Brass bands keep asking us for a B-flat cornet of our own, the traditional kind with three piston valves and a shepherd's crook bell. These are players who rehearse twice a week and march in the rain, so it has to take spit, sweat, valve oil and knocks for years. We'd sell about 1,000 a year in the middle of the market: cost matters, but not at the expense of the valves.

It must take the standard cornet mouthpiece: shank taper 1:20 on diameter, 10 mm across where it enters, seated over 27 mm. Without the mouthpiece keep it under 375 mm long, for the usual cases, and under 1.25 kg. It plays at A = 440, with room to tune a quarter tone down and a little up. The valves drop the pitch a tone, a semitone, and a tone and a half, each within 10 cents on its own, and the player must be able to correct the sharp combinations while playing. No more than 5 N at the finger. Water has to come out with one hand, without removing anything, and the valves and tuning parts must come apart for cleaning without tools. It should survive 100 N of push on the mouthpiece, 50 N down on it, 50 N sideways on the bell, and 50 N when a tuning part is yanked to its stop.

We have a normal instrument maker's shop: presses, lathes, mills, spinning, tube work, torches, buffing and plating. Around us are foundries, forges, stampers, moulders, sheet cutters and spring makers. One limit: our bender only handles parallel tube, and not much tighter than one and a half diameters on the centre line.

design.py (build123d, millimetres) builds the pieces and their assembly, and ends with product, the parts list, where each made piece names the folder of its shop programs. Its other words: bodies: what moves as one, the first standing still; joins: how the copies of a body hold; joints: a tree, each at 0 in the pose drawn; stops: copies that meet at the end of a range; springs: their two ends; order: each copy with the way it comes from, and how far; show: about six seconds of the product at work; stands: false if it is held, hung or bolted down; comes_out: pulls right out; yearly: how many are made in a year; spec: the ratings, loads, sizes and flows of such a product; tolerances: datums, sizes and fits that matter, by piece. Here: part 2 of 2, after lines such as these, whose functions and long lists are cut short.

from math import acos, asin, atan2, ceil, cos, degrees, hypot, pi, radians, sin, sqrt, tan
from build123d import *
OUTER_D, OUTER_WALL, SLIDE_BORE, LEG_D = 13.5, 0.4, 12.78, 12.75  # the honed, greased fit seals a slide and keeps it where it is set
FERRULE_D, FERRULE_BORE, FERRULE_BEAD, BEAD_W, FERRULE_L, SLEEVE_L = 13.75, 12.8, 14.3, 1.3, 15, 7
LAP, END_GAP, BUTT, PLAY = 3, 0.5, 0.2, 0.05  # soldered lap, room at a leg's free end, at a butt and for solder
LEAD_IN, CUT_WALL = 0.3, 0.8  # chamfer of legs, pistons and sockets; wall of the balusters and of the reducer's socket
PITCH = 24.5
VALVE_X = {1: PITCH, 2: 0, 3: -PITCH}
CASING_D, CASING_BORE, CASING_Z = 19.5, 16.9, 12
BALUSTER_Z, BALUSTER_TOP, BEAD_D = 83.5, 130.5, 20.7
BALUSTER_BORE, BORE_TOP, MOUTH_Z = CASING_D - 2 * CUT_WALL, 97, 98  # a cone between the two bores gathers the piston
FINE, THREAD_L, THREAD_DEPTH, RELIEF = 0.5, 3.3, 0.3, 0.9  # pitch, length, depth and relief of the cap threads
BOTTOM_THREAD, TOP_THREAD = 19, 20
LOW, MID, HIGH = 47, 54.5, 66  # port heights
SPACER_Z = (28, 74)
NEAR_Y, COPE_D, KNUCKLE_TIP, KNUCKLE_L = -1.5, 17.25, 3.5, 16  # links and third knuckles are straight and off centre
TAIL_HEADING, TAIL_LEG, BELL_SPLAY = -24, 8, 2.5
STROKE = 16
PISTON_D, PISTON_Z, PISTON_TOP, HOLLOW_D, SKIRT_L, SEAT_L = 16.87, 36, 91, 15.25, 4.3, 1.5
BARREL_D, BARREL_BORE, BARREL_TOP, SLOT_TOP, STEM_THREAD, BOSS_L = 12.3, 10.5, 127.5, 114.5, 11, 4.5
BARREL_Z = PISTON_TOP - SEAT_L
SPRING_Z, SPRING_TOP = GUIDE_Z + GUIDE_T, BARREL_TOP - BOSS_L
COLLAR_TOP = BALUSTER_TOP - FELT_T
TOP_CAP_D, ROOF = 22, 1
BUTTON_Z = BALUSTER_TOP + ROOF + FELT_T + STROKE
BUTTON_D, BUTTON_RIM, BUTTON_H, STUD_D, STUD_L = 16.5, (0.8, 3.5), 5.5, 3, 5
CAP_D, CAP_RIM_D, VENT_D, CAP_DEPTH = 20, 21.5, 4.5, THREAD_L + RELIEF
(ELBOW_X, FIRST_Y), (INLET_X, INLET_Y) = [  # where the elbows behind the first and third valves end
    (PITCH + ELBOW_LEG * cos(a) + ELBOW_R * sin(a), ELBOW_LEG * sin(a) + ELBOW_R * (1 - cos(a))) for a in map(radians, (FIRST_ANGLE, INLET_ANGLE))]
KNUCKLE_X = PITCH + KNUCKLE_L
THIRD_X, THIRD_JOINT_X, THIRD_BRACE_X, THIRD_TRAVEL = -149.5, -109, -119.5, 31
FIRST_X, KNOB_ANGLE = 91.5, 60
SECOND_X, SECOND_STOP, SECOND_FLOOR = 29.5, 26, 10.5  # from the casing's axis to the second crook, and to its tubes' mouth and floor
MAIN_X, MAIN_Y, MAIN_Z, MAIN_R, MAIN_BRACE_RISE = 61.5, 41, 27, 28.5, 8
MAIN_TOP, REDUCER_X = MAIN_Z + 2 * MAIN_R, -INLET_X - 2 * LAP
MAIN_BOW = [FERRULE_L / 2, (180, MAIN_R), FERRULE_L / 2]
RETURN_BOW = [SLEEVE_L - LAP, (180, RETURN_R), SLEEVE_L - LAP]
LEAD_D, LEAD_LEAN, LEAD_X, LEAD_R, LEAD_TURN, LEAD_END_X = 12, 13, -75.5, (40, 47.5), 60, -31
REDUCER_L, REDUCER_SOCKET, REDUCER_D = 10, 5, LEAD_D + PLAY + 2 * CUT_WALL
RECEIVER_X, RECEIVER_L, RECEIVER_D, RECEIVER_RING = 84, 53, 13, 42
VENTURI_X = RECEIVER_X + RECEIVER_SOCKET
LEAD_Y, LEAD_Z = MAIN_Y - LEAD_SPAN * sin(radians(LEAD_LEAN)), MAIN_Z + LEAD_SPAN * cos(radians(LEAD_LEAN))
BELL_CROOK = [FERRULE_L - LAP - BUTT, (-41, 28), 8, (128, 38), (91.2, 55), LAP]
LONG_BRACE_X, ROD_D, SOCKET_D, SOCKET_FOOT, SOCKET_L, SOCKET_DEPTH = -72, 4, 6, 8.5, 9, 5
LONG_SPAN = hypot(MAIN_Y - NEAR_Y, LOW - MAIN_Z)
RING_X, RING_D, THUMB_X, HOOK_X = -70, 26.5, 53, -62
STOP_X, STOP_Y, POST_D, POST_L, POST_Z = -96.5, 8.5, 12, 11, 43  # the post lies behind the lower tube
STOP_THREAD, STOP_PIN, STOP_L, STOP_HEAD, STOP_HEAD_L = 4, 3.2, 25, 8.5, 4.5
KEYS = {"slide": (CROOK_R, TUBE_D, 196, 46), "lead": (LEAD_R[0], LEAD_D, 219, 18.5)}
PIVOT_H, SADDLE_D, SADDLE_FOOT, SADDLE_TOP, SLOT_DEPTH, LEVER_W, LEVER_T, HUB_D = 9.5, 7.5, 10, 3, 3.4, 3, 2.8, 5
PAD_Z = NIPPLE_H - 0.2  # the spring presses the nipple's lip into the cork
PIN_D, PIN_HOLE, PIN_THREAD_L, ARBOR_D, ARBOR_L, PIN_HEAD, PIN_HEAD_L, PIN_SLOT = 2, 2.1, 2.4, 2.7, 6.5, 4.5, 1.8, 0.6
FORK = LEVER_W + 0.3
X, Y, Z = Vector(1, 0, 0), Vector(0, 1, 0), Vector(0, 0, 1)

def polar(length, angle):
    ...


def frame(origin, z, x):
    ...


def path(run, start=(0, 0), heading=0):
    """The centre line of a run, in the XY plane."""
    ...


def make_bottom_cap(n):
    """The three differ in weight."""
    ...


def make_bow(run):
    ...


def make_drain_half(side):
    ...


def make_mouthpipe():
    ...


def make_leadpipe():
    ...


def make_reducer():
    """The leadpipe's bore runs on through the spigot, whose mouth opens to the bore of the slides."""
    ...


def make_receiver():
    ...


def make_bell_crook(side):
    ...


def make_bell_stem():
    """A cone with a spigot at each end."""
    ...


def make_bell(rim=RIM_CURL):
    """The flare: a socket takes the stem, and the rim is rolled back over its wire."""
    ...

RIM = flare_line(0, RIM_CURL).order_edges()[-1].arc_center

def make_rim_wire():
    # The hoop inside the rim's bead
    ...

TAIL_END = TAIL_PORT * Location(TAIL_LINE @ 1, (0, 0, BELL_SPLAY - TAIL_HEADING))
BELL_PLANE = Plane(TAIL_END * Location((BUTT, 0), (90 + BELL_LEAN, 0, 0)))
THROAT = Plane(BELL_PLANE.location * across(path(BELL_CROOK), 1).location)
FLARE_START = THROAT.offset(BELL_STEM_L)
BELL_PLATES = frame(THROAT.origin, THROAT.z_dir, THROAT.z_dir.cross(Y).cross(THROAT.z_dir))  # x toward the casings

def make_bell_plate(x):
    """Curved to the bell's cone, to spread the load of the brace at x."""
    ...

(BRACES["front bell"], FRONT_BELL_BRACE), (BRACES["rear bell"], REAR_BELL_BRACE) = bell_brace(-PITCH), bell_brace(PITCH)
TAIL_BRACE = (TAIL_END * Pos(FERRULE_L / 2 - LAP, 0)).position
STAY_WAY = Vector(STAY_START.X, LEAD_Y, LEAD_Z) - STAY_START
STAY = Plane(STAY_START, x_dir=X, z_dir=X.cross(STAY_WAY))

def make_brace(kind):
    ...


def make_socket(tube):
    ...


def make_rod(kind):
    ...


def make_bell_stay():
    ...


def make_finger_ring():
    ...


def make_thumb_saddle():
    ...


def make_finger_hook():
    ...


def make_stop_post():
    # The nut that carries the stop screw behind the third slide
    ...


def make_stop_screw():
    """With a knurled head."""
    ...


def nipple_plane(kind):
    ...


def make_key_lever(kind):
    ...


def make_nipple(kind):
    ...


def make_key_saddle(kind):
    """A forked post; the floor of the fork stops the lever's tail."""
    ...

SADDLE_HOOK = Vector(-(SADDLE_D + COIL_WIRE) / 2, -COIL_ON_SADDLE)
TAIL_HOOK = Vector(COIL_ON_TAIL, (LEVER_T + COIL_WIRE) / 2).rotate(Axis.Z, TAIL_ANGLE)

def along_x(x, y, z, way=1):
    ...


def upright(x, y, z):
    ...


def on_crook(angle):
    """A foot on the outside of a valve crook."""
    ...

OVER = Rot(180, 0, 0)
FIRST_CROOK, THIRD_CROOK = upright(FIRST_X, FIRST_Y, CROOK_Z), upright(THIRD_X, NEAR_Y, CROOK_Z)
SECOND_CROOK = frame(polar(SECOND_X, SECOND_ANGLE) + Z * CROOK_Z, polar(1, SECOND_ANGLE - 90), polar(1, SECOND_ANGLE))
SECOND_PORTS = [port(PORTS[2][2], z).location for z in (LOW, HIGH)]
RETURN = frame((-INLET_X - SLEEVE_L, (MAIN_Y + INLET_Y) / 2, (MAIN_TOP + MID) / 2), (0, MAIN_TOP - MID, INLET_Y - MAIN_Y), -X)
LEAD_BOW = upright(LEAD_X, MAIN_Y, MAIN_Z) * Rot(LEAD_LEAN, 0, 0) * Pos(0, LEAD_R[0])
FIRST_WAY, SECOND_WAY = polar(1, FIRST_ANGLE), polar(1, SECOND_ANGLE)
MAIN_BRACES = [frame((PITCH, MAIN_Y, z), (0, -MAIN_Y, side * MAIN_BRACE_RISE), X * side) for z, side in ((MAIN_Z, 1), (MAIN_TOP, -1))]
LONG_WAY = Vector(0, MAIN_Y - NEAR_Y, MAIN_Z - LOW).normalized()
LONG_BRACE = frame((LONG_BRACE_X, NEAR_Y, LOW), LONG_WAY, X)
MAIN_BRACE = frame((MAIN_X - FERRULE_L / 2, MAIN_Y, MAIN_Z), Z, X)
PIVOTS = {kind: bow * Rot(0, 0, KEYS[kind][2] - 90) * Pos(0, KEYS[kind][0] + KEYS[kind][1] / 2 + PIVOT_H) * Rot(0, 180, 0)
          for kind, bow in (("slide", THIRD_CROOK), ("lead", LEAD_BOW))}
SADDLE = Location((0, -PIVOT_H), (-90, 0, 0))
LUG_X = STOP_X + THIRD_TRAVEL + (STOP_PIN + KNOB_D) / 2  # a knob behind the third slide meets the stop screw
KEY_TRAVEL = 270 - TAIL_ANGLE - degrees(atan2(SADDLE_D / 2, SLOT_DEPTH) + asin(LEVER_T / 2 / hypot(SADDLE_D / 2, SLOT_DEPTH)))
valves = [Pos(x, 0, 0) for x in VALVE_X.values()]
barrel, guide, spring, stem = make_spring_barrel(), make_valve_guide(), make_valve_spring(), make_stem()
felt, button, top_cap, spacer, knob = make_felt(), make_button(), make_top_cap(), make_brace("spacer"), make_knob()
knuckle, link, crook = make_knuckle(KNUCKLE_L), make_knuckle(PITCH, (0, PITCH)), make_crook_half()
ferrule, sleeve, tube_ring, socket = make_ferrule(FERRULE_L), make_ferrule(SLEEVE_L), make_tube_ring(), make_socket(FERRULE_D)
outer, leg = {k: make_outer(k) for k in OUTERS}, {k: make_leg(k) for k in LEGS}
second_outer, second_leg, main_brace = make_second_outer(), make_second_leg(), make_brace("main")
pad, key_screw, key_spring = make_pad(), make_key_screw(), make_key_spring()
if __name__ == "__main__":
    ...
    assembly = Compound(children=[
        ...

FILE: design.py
        *[v * stem for v in valves],  # Stem
        *[v * Pos(0, 0, z) * felt for z in (COLLAR_TOP, BALUSTER_TOP + ROOF) for v in valves],  # Felt
        *[v * Pos(0, 0, BALUSTER_TOP) * top_cap for v in valves],  # Top cap
        *[v * Pos(0, 0, BUTTON_Z) * button for v in valves],  # Button

        valves[0] * Pos(0, 0, CASING_Z) * make_bottom_cap(1),  # First bottom cap-1
        valves[1] * Pos(0, 0, CASING_Z) * make_bottom_cap(2),  # Second bottom cap-1
        valves[2] * Pos(0, 0, CASING_Z) * make_bottom_cap(3),  # Third bottom cap-1
        TAIL_END * along_x(-LAP, 0, 0) * ferrule,  # Ferrule-1
        along_x(LAP - KNUCKLE_X, NEAR_Y, HIGH, -1) * ferrule,  # Ferrule-2
        *[along_x(MAIN_X, MAIN_Y, z, -1) * ferrule for z in (MAIN_Z, MAIN_TOP)],  # Ferrule
        along_x(ELBOW_X, FIRST_Y, HIGH) * sleeve,  # Sleeve-1
        along_x(FIRST_X, FIRST_Y, LOW, -1) * sleeve,  # Sleeve-2
        along_x(-INLET_X, INLET_Y, MID, -1) * sleeve,  # Sleeve-3
        along_x(ELBOW_X, FIRST_Y, LOW) * outer["first"],  # First outer tube-1
        along_x(FIRST_X, FIRST_Y, HIGH, -1) * outer["first"],  # First outer tube-2
        along_x(FIRST_X - LAP, FIRST_Y, LOW, -1) * leg["first"],  # First inner tube-1
        along_x(ELBOW_X + LAP, FIRST_Y, HIGH) * leg["first"],  # First inner tube-2
        *[place * turn * crook for place in (FIRST_CROOK, SECOND_CROOK) for turn in (Pos(), OVER)],  # Crook half
        *[place * second_outer for place in SECOND_PORTS],  # Second outer tube
        *[place * second_leg for place in SECOND_PORTS],  # Second inner tube
        *[along_x(THIRD_X, NEAR_Y, z) * tube_ring for z in (LOW, HIGH)],  # Tube ring
        along_x(LAP - KNUCKLE_X, NEAR_Y, LOW, -1) * tube_ring,  # Tube ring-3
        along_x(FIRST_X, FIRST_Y, HIGH, -1) * tube_ring,  # Tube ring-4
        along_x(THIRD_X, NEAR_Y, LOW) * outer["short"],  # Short outer tube-1
        along_x(THIRD_X, NEAR_Y, HIGH) * outer["third top"],  # Third upper tube-1
        along_x(LAP - KNUCKLE_X, NEAR_Y, LOW, -1) * outer["third low"],  # Third lower tube-1
        along_x(THIRD_X + LAP, NEAR_Y, LOW) * leg["third"],  # Third inner tube-1
        THIRD_CROOK * Rot(0, 0, 180) * make_drain_half(1),  # Third crook near half-1
        THIRD_CROOK * Rot(0, 180, 0) * make_drain_half(-1),  # Third crook far half-1
        *[along_x(REDUCER_X, MAIN_Y, z) * outer["main"] for z in (MAIN_Z, MAIN_TOP)],  # Main outer tube
        *[along_x(MAIN_X - FERRULE_L / 2, MAIN_Y, z, -1) * leg["main"] for z in (MAIN_Z, MAIN_TOP)],  # Long inner tube
        along_x(-KNUCKLE_X, NEAR_Y, HIGH, -1) * leg["main"],  # Long inner tube-3
        upright(MAIN_X, MAIN_Y, MAIN_Z + MAIN_R) * make_bow(MAIN_BOW),  # Main bow-1
        RETURN * make_bow(RETURN_BOW),  # Return bow-1
        along_x(REDUCER_X - REDUCER_L, MAIN_Y, MAIN_Z) * make_reducer(),  # Reducer-1
        LEAD_BOW * Rot(0, 180, 0) * make_leadpipe(),  # Leadpipe-1
        along_x(VENTURI_X, LEAD_Y, LEAD_Z, -1) * make_mouthpipe(),  # Mouthpipe-1
        along_x(RECEIVER_X, LEAD_Y, LEAD_Z) * make_receiver(),  # Receiver-1
        BELL_PLANE.location * make_bell_crook(1),  # Bell crook near half-1
        BELL_PLANE.location * make_bell_crook(-1),  # Bell crook far half-1
        THROAT.location * make_bell_stem(),  # Bell stem-1
        FLARE_START.location * make_bell(),  # Bell-1
        FLARE_START.location * Pos(0, 0, RIM.X) * make_rim_wire(),  # Rim wire-1
        frame((THIRD_BRACE_X, NEAR_Y, LOW), Z, X) * make_brace("slide"),  # Slide brace-1
        frame((TAIL_BRACE.X, FIRST_Y, LOW), -Y, X) * make_brace("tail"),  # Tail brace-1
        *[place * main_brace for place in MAIN_BRACES],  # Main brace
        frame((PITCH, 0, LEAD_Z), Y, Z) * make_brace("rear lead"),  # Rear leadpipe brace-1
        frame((-PITCH, 0, LEAD_Z), Y, Z) * make_brace("front lead"),  # Front leadpipe brace-1
        FRONT_BELL_BRACE * make_brace("front bell"),  # Front bell brace-1
        REAR_BELL_BRACE * make_brace("rear bell"),  # Rear bell brace-1
        BELL_PLATES * make_bell_plate(-PITCH),  # Front bell plate-1
        BELL_PLATES * make_bell_plate(PITCH),  # Rear bell plate-1
        STAY.location * make_bell_stay(),  # Bell stay-1
        LONG_BRACE * Pos(0, 0, OUTER_D / 2) * socket,  # Brace socket-1
        MAIN_BRACE * Pos(0, 0, FERRULE_D / 2) * socket,  # Brace socket-2
        MAIN_BRACE * Pos(0, 0, 2 * MAIN_R - FERRULE_D / 2) * OVER * socket,  # Brace socket-3
        LONG_BRACE * Pos(0, 0, LONG_SPAN - LEAD_D / 2) * OVER * make_socket(LEAD_D),  # Leadpipe socket-1
        LONG_BRACE * Pos(0, 0, OUTER_D / 2 + SOCKET_L - SOCKET_DEPTH) * make_rod("long"),  # Front brace rod-1
        MAIN_BRACE * Pos(0, 0, FERRULE_D / 2 + SOCKET_L - SOCKET_DEPTH) * make_rod("main"),  # Main brace rod-1
        *[FIRST_CROOK * on_crook(angle) * knob for angle in (KNOB_ANGLE, -KNOB_ANGLE)],  # Knob
        SECOND_CROOK * on_crook(0) * knob,  # Knob-3
        frame((LUG_X, NEAR_Y + OUTER_D / 2, HIGH), Y, X) * knob,  # Knob-4

        upright(RING_X, NEAR_Y, HIGH + OUTER_D / 2) * make_finger_ring(),  # Finger ring-1
        upright(THUMB_X, FIRST_Y, HIGH + OUTER_D / 2) * make_thumb_saddle(),  # Thumb saddle-1
        upright(HOOK_X, LEAD_Y, LEAD_Z + LEAD_D / 2) * make_finger_hook(),  # Finger hook-1
        Pos(STOP_X, STOP_Y, POST_Z) * make_stop_post(),  # Stop post-1
        Pos(STOP_X, STOP_Y, POST_Z) * make_stop_screw(),  # Stop screw-1
        PIVOTS["slide"] * SADDLE * make_key_saddle("slide"),  # Slide key saddle-1
        PIVOTS["lead"] * SADDLE * make_key_saddle("lead"),  # Leadpipe key saddle-1
        PIVOTS["slide"] * nipple_plane("slide").location * make_nipple("slide"),  # Slide nipple-1
        PIVOTS["lead"] * nipple_plane("lead").location * make_nipple("lead"),  # Leadpipe nipple-1
        *[p * nipple_plane(k).offset(PAD_Z).location * pad for k, p in PIVOTS.items()],  # Pad
        *[p * Pos(0, 0, SADDLE_D / 2) * OVER * key_screw for p in PIVOTS.values()],  # Key screw
        *[p * key_spring for p in PIVOTS.values()],  # Key spring
        PIVOTS["slide"] * make_key_lever("slide"),  # Slide key lever-1
        PIVOTS["lead"] * make_key_lever("lead"),  # Leadpipe key lever-1
    ])


# ---------------------------------------------------------------- product
def copies(piece, *numbers):
    return [f"{piece}-{n}" for n in numbers]


def put(way, travel, *names):
    return {"put": list(names), "from": list(Vector(way).normalized()), "travel": travel}


def group(name, first, *steps):
    return {"group": name, "steps": [{"put": [first]}, *steps]}


def axis(place, way=Z):
    return (place * Pos(way)).position - place.position


def thread(male, d, pitch, start, end):
    return {"male": male, "d": d, "pitch": pitch, "from": [0, 0, start], "to": [0, 0, end]}


ORDINALS = {1: "First", 2: "Second", 3: "Third"}
KEY_NAMES = {"slide": "Slide", "lead": "Leadpipe"}

MATERIALS = {  # material, finish: pieces
    ("brass C260", "silver"): [
        "First casing", "Second casing", "Third casing", "Valve link", "Knuckle", "Tail knuckle", "Elbow right half", "Elbow left half",
        "Inlet right half", "Inlet left half", "Ferrule", "Sleeve", "Tube ring", "Short outer tube", "First outer tube", "Second outer tube", "Third upper tube",
        "Third lower tube", "Main outer tube", "Crook half", "Third crook near half", "Third crook far half", "Main bow", "Return bow", "Mouthpipe", "Leadpipe",
        "Bell crook near half", "Bell crook far half", "Bell stem", "Bell", "Rim wire", "Front bell plate", "Rear bell plate", "Front brace rod", "Main brace rod"],
    ("brass C360", "silver"): [
        "Spacer", "Top cap", "Button", "First bottom cap", "Second bottom cap", "Third bottom cap", "Reducer", "Receiver", "Slide brace", "Tail brace",
        "Main brace", "Front leadpipe brace", "Rear leadpipe brace", "Front bell brace", "Rear bell brace", "Brace socket", "Leadpipe socket", "Knob",
        "Stop post", "Stop screw", "Slide key saddle", "Leadpipe key saddle", "Slide nipple", "Leadpipe nipple"],
    ("phosphor bronze", "silver"): ["Finger ring", "Thumb saddle", "Finger hook", "Bell stay", "Slide key lever", "Leadpipe key lever"],
    ("nickel silver", "nickel silver"): ["First piston", "Second piston", "Third piston", "First inner tube", "Second inner tube", "Third inner tube", "Long inner tube"],
    ("brass C360", "brass"): ["Spring barrel"],
    ("brass C260", "brass"): ["Valve guide"],
    ("aluminium 6061-T6", "anodised aluminium"): ["Stem"],
    ("stainless steel 303", "stainless steel"): ["Key screw"],
    ("stainless spring steel 301", "stainless steel"): ["Valve spring", "Key spring"],
    ("felt", "dark grey felt"): ["Felt"],
    ("cork", "cork"): ["Pad"]}
THREADS = {
    **{f"{name} casing": [thread(True, BOTTOM_THREAD, FINE, CASING_Z, CASING_Z + THREAD_L), thread(True, TOP_THREAD, FINE, BALUSTER_TOP, BALUSTER_TOP - CAP_DEPTH)]
       for name in ORDINALS.values()},
    **{f"{name} bottom cap": [thread(False, BOTTOM_THREAD, FINE, CAP_DEPTH, RELIEF)] for name in ORDINALS.values()},
    "Top cap": [thread(False, TOP_THREAD, FINE, -CAP_DEPTH, -RELIEF)],
    "Spring barrel": [thread(False, STEM_THREAD, FINE, BARREL_TOP, SPRING_TOP - 1.5)],
    "Stem": [thread(True, STEM_THREAD, FINE, SPRING_TOP, BARREL_TOP - RELIEF), thread(False, STUD_D, FINE, BUTTON_Z, BUTTON_Z - STUD_L - 1)],
    "Button": [thread(True, STUD_D, FINE, -STUD_L, -RELIEF)],
    "Stop post": [thread(False, STOP_THREAD, 0.7, 0, POST_L)],
    "Stop screw": [thread(True, STOP_THREAD, 0.7, POST_L, 1.3)],
    "Key screw": [thread(True, PIN_D, 0.4, SADDLE_D, SADDLE_D - PIN_THREAD_L)],
    **{f"{name} key saddle": [{"male": False, "d": PIN_D, "pitch": 0.4, "from": [0, FORK / 2, PIVOT_H], "to": [0, SADDLE_D / 2, PIVOT_H]}] for name in KEY_NAMES.values()}}
PIECES = {name: {"folder": name.lower().replace(" ", "_"), "material": material, "finish": finish, **({"threads": THREADS[name]} if name in THREADS else {})}
          for (material, finish), names in MATERIALS.items() for name in names}
PIECES["Key spring"]["flexible"] = True
PIECES["Bell"]["set"] = True

HALVES = {"elbow 1": ["Elbow right half-1", "Elbow left half-1"], "elbow 2": ["Elbow right half-2", "Elbow left half-2"],
          "inlet": ["Inlet right half-1", "Inlet left half-1"], "first": copies("Crook half", 1, 2), "second": copies("Crook half", 3, 4),
          "third": ["Third crook near half-1", "Third crook far half-1"], "bell": ["Bell crook near half-1", "Bell crook far half-1"]}
SEATED = {  # what both halves of a bend are soldered to
    "elbow 1": ["First casing-1", "First outer tube-1"], "elbow 2": ["First casing-1", "Sleeve-1"], "inlet": ["Third casing-1", "Sleeve-3"],
    "first": ["Sleeve-2", "First outer tube-2", "Knob-1", "Knob-2"], "second": [*copies("Second inner tube", 1, 2), "Knob-3"],
    "third": ["Short outer tube-1", "Third upper tube-1", "Slide key saddle-1", "Slide nipple-1"], "bell": ["Ferrule-1", "Bell stem-1"]}
RINGED = ["Short outer tube-1", "Third upper tube-1", "Third lower tube-1", "First outer tube-2"]
SOLDERED = [  # each to the next: the valve block, all seams and the bell's half laps are silver-brazed by torch, the rest is soft-soldered
    ["First casing-1", "Valve link-1", "Second casing-1", "Valve link-2", "Third casing-1"],
    *[["First casing-1", f"Spacer-{k}", "Second casing-1", f"Spacer-{k + 2}", "Third casing-1"] for k in (1, 2)],
    *[[f"{name} piston-1", f"Spring barrel-{n}"] for n, name in ORDINALS.items()],
    ["First casing-1", "Tail knuckle-1", "Ferrule-1", "Tail brace-1", "First outer tube-1"], ["Sleeve-1", "First inner tube-2"],
    ["Second outer tube-1", "Second casing-1", "Second outer tube-2"],
    ["Third casing-1", "Knuckle-1", "Third lower tube-1", "Stop post-1"], ["Third casing-1", "Knuckle-2", "Ferrule-2", "Long inner tube-3"],
    *[["First casing-1", f"Main brace-{k}", f"Main outer tube-{k}"] for k in (1, 2)], ["Sleeve-3", "Return bow-1", "Main outer tube-2"],
    ["Main outer tube-1", "Reducer-1", "Leadpipe-1", "Mouthpipe-1", "Receiver-1", "Bell stay-1", "Bell stem-1", "Bell-1", "Rim wire-1"],
    ["Third casing-1", "Front bell brace-1", "Front bell plate-1", "Bell stem-1", "Rear bell plate-1", "Rear bell brace-1", "First casing-1"],
    ["First casing-1", "Rear leadpipe brace-1", "Mouthpipe-1", "Front leadpipe brace-1", "Third casing-1"],
    ["Third lower tube-1", "Brace socket-1", "Front brace rod-1", "Leadpipe socket-1", "Leadpipe-1", "Finger hook-1"], ["Leadpipe key saddle-1", "Leadpipe-1", "Leadpipe nipple-1"],
    ["Sleeve-2", "First inner tube-1"], ["First outer tube-2", "Thumb saddle-1"],
    ["Third inner tube-1", "Short outer tube-1", "Slide brace-1", "Third upper tube-1", "Finger ring-1"], ["Third upper tube-1", "Knob-4"],
    ["Long inner tube-1", "Ferrule-3", "Main bow-1", "Ferrule-4", "Long inner tube-2"], ["Ferrule-3", "Brace socket-2", "Main brace rod-1", "Brace socket-3", "Ferrule-4"],
    *[[tube, f"Tube ring-{n}"] for n, tube in enumerate(RINGED, 1)],
    *HALVES.values(), *[[HALVES[bend][0], name, HALVES[bend][1]] for bend, names in SEATED.items() for name in names]]

LEVERS, SADDLES, NIPPLES = ({kind: f"{name} {piece}-1" for kind, name in KEY_NAMES.items()} for piece in ("key lever", "key saddle", "nipple"))


def bend_group(name, way):
    return group(name, HALVES[name][0], put(way, 12, HALVES[name][1]))


def ringed(n, way):
    return group(f"tube {n}", RINGED[n - 1], put(way, 4, f"Tube ring-{n}"))


def key_mounts(kind):
    return [put(axis(PIVOTS[kind], Y), 8, SADDLES[kind]), put(axis(PIVOTS[kind] * nipple_plane(kind).location), 8, NIPPLES[kind])]


def key_fitting(kind, n):
    pivot = PIVOTS[kind]
    return [group(f"{kind} key", LEVERS[kind], put(-axis(pivot * nipple_plane(kind).location), 3, f"Pad-{n}")), put(axis(pivot, Y), 15, f"@{kind} key"),
            put(axis(pivot), 15, f"Key spring-{n}"), put(axis(pivot), 18, f"Key screw-{n}")]


ORDER = [
    # valve block
    {"put": ["Second casing-1"]}, put(X, 15, "Valve link-1", "Spacer-1", "Spacer-2"), put(-X, 15, "Valve link-2", "Spacer-3", "Spacer-4"),
    put(X, 15, "First casing-1"), put(-X, 15, "Third casing-1"),
    put(polar(1, TAIL_HEADING), 15, "Tail knuckle-1"), put(-X, 15, *copies("Knuckle", 1, 2)), put(SECOND_WAY, 15, *copies("Second outer tube", 1, 2)),
    bend_group("elbow 1", -Z), put(FIRST_WAY, 15, "@elbow 1"), bend_group("elbow 2", -Z), put(FIRST_WAY, 15, "@elbow 2"), bend_group("inlet", Z), put(Y, 15, "@inlet"),
    # fixed slide tubes; a jig holds each pair parallel, at the centres of its slide
    put(X, 10, "First outer tube-1", "Sleeve-1"), put(X, 10, "First inner tube-2"),
    ringed(3, X), put(-X, 10, "@tube 3"), put(-X, 10, "Ferrule-2", "Sleeve-3"), put(-X, 20, "Long inner tube-3"), put(Y, 8, "Stop post-1"),
    put(Y, 10, *copies("Main brace", 1, 2), "Front leadpipe brace-1", "Rear leadpipe brace-1"), put(Y, 15, *copies("Main outer tube", 1, 2)),
    put(-X, 20, "Return bow-1"), put(-X, 10, "Reducer-1"),
    # leadpipe and bell
    put(LONG_WAY, 8, "Brace socket-1"), put(LONG_WAY, 8, "Front brace rod-1"), put(LONG_WAY, 8, "Leadpipe socket-1"),
    group("leadpipe", "Leadpipe-1", put(X, 10, "Mouthpipe-1")), put(-X, 180, "@leadpipe"), put(X, 30, "Receiver-1"), put(Z, 8, "Finger hook-1"), *key_mounts("lead"),
    put(-Y, 8, "Tail brace-1", "Front bell brace-1", "Rear bell brace-1"), put(-STAY_WAY, 8, "Bell stay-1"),
    group("bell crook", HALVES["bell"][0], put(-BELL_PLANE.z_dir, 15, HALVES["bell"][1])),
    group("bell", "Rim wire-1", put(THROAT.z_dir, 120, "Bell-1"), put(-THROAT.z_dir, 10, "Bell stem-1"), put(-THROAT.z_dir, 10, "@bell crook"),
          put(Y, 8, "Front bell plate-1", "Rear bell plate-1"), put(-BELL_PLANE.x_dir, 15, "Ferrule-1")),
    {"put": ["@bell"], "path": [list(BELL_PLANE.x_dir * (LAP + 0.1)), [0, -70, 0]]},
    # slides: each is soldered with its legs in the tubes that they will run in
    group("main slide", "Main brace rod-1", put(-Z, 8, "Brace socket-2"), put(Z, 8, "Brace socket-3"), put(-Z, 10, "Ferrule-3"), put(Z, 10, "Ferrule-4"),
          put(X, 12, "Main bow-1"), put(-X, 12, *copies("Long inner tube", 1, 2))),
    put(X, 100, "@main slide"),
    ringed(4, X),
    group("first slide", "Crook half-1", put(Y, 12, "Crook half-2"), put(-X, 8, "Sleeve-2"), put(-X, 8, "@tube 4"), put(-X, 15, "First inner tube-1"),
          put(Z, 8, "Thumb saddle-1"), *[put(axis(FIRST_CROOK * on_crook(a)), 6, f"Knob-{n}") for n, a in ((1, KNOB_ANGLE), (2, -KNOB_ANGLE))]),
    put(X, 60, "@first slide"),
    group("second slide", "Crook half-3", put(-axis(SECOND_CROOK), 12, "Crook half-4"), put(-SECOND_WAY, 8, *copies("Second inner tube", 1, 2)), put(SECOND_WAY, 6, "Knob-3")),
    put(SECOND_WAY, 45, "@second slide"),
    ringed(1, -X), ringed(2, -X),
    group("third slide", HALVES["third"][0], put(Y, 12, HALVES["third"][1]), put(X, 8, "@tube 1"), put(X, 8, "@tube 2"), put(X, 75, "Slide brace-1"),
          put(X, 45, "Third inner tube-1"), put(Z, 8, "Finger ring-1"), put(Y, 6, "Knob-4"), *key_mounts("slide")),
    {"put": ["@third slide"], "path": [[-78, 0, 0], [0, 0, -60]]},
    # valves: body and slides are honed and plated by now; a jig lines up each barrel's slots with its piston's ports
    *[step for n, name in ORDINALS.items() for step in (
        group(f"valve {n}", f"Spring barrel-{n}", put(-Z, 8, f"Valve guide-{n}"), put(-Z, 8, f"{name} piston-1"), put(Z, 35, f"Valve spring-{n}"),
              put(Z, 8, f"Stem-{n}"), put(Z, 25, f"Felt-{n}")),
        put(Z, 100, f"@valve {n}"))],
    put(Z, 25, *copies("Top cap", 1, 2, 3)), put(Z, 20, *copies("Felt", 4, 5, 6)), put(Z, 8, *copies("Button", 1, 2, 3)),
    put(-Z, 8, *[f"{name} bottom cap-1" for name in ORDINALS.values()]),
    put(-Z, 30, "Stop screw-1"), *key_fitting("slide", 1), *key_fitting("lead", 2)]

KEY_BODY = {"slide": "third slide", "lead": "body"}
product = {
    "name": "cornet",
    "yearly": 1000,
    "pieces": PIECES,
    "bodies": {
        "body": ["Second casing-1"],
        # The lower felt lies loose round the stem and rides on its collar
        **{f"valve {n}": [f"{name} piston-1", f"Spring barrel-{n}", f"Stem-{n}", f"Felt-{n}", f"Button-{n}"] for n, name in ORDINALS.items()},
        "main slide": ["Main bow-1", "Ferrule-3", "Ferrule-4", *copies("Long inner tube", 1, 2), "Brace socket-2", "Brace socket-3", "Main brace rod-1"],
        "first slide": [*HALVES["first"], *SEATED["first"], "First inner tube-1", "Thumb saddle-1", "Tube ring-4"],
        "second slide": [*HALVES["second"], *SEATED["second"]],
        "third slide": [*HALVES["third"], *SEATED["third"], *copies("Tube ring", 1, 2), "Third inner tube-1", "Slide brace-1", "Finger ring-1", "Knob-4", "Key screw-1", "Key spring-1"],
        **{f"{kind} key": [LEVERS[kind], f"Pad-{n}"] for n, kind in enumerate(KEYS, 1)}},
    "joins": [*[[a, b, "solder"] for chain in SOLDERED for a, b in zip(chain, chain[1:])],
              *[[f"Felt-{n + 3}", f"Top cap-{n}", "press"] for n in VALVE_X],
              *[[f"Pad-{n}", LEVERS[kind], "glue"] for n, kind in enumerate(KEYS, 1)]],
    "joints": [
        *[{"name": f"valve {n}", "type": "slide", "on": "body", "moves": f"valve {n}", "at": [x, 0, LOW], "axis": [0, 0, -1], "range": [0, STROKE]} for n, x in VALVE_X.items()],
        *[{"name": name, "type": "slide", "on": "body", "moves": name, "at": list(at), "axis": list(way), "range": [0, travel], "comes_out": name != "third slide"}
          for name, at, way, travel in (("main slide", (0, MAIN_Y, MAIN_Z), X, 40), ("first slide", (THUMB_X, FIRST_Y, LOW), X, 25),
                                        ("second slide", SECOND_WAY * SECOND_STOP + Z * LOW, SECOND_WAY, 10), ("third slide", (RING_X, NEAR_Y, LOW), -X, THIRD_TRAVEL))],
        *[{"name": f"{kind} key", "type": "hinge", "on": KEY_BODY[kind], "moves": f"{kind} key", "at": list(pivot.position), "axis": list(axis(pivot)),
           "range": [0, KEY_TRAVEL]} for kind, pivot in PIVOTS.items()]],
    "stops": [
        *[{"joint": f"valve {n}", "at": 0, "between": [f"Felt-{n}", f"Top cap-{n}"]} for n in VALVE_X],
        *[{"joint": f"valve {n}", "at": STROKE, "between": [f"Button-{n}", f"Felt-{n + 3}"]} for n in VALVE_X],
        {"joint": "main slide", "at": 0, "between": ["Ferrule-3", "Main outer tube-1"]},
        {"joint": "first slide", "at": 0, "between": ["Sleeve-2", "First outer tube-1"]},
        {"joint": "second slide", "at": 0, "between": ["Second inner tube-1", "Second outer tube-1"]},
        {"joint": "third slide", "at": 0, "between": ["Short outer tube-1", "Third lower tube-1"]},
        {"joint": "third slide", "at": THIRD_TRAVEL, "between": ["Knob-4", "Stop screw-1"]},
        *[{"joint": f"{kind} key", "at": 0, "between": [f"Pad-{n}", NIPPLES[kind]]} for n, kind in enumerate(KEYS, 1)],
        *[{"joint": f"{kind} key", "at": KEY_TRAVEL, "between": [LEVERS[kind], SADDLES[kind]]} for kind in KEYS]],
    "springs": [
        *[{"copy": f"Valve spring-{n}", "from": ["body", [x, 0, SPRING_Z]], "to": [f"valve {n}", [x, 0, SPRING_TOP]]} for n, x in VALVE_X.items()],
        *[{"copy": f"Key spring-{n}", "from": [KEY_BODY[kind], list((pivot * Pos(SADDLE_HOOK)).position)], "to": [f"{kind} key", list((pivot * Pos(TAIL_HOOK)).position)]}
          for n, (kind, pivot) in enumerate(PIVOTS.items(), 1)]],
    "order": ORDER,
    "show": [{"move": {"valve 2": STROKE}, "seconds": 0.5}, {"move": {"valve 2": 0, "valve 1": STROKE}, "seconds": 0.5},
             {"move": {"valve 2": STROKE, "first slide": 10}, "seconds": 0.7}, {"move": {"valve 1": 0, "valve 3": STROKE, "first slide": 0}, "seconds": 0.7},
             {"move": {"valve 1": STROKE, "third slide": THIRD_TRAVEL}, "seconds": 0.9},
             {"move": {"valve 1": 0, "valve 2": 0, "valve 3": 0, "third slide": 0}, "seconds": 0.8},
             {"move": {"main slide": 20, "slide key": KEY_TRAVEL, "lead key": KEY_TRAVEL}, "seconds": 1}, {"move": {"main slide": 0, "slide key": 0, "lead key": 0}, "seconds": 0.9}],
    "stands": False,
    "spec": {
        "size": [340, None, None], "grams": 1129,
        "work": [{"drive": f"valve {n}", "by": "finger", "out": f"valve {n}", "travel": STROKE} for n in VALVE_X],
        "loads": [{"on": "Receiver-1", "newtons": 100, "way": [-1, 0, 0]}, {"on": "Receiver-1", "newtons": 50, "way": [0, 0, -1], "at": [RECEIVER_X + RECEIVER_L, LEAD_Y, LEAD_Z]},
                  {"on": "Bell-1", "newtons": 50, "way": [0, 1, 0]}, {"on": "Finger hook-1", "newtons": 50, "way": [1, 0, 0]},
                  {"on": "Stop screw-1", "newtons": 50, "way": [-1, 0, 0], "at": [STOP_X, STOP_Y, HIGH]}, *[{"joint": f"{kind} key", "newtons": 25} for kind in KEYS]],
        # Open, and with each valve down, from the receiver to the top of the bell's crook, beyond which it only widens; the narrowest place is the venturi
        "flows": [{"of": "air", "bar": 0.1, "in": [RECEIVER_X + RECEIVER_L - 8, LEAD_Y, LEAD_Z], "out": list(BELL_PLANE.from_local_coords(path(BELL_CROOK) @ 0.88)),
                   "open": {f"valve {n}": STROKE * (n in down) for n in VALVE_X}, "bore": 8.5} for down in ((), (1,), (2,), (3,))]},
    "tolerances": {  # honed bores, ground pistons and slide legs
        **{f"{name} casing": {"general": "ISO 2768-mK", "datums": [[CASING_BORE / 2, 0, SPACER_Z[0]], [0, (BALUSTER_BORE + CUT_WALL) / 2, BALUSTER_TOP]],
                              "features": [{"at": [0, 0, SPACER_Z[0]], "size": [0, 0.008], "ra": 0.2}]} for name in ORDINALS.values()},
        **{f"{name} piston": {"general": "ISO 2768-mK", "datums": [[PISTON_D / 2, 0, PISTON_TOP - 2], [0, HOLLOW_D / 4, BARREL_Z]],
                              "features": [{"at": [PISTON_D / 2, 0, PISTON_TOP - 2], "size": [0, 0.012], "ra": 0.2}]} for name in ORDINALS.values()},
        **{f"{name} tube": {"general": "ISO 2768-mK", "datums": [[d / 2, 0, z]], "features": [{"at": [d / 2, 0, z], "size": band, "ra": 0.4}]}
           for names, d, band in ((("Main outer", "First outer", "Second outer", "Third upper", "Third lower"), SLIDE_BORE, [0, 0.011]),
                                  (("Long inner", "First inner", "Second inner", "Third inner"), LEG_D, [-0.011, 0]))
           for name in names for z in [SECOND_STOP - 5]}},
}
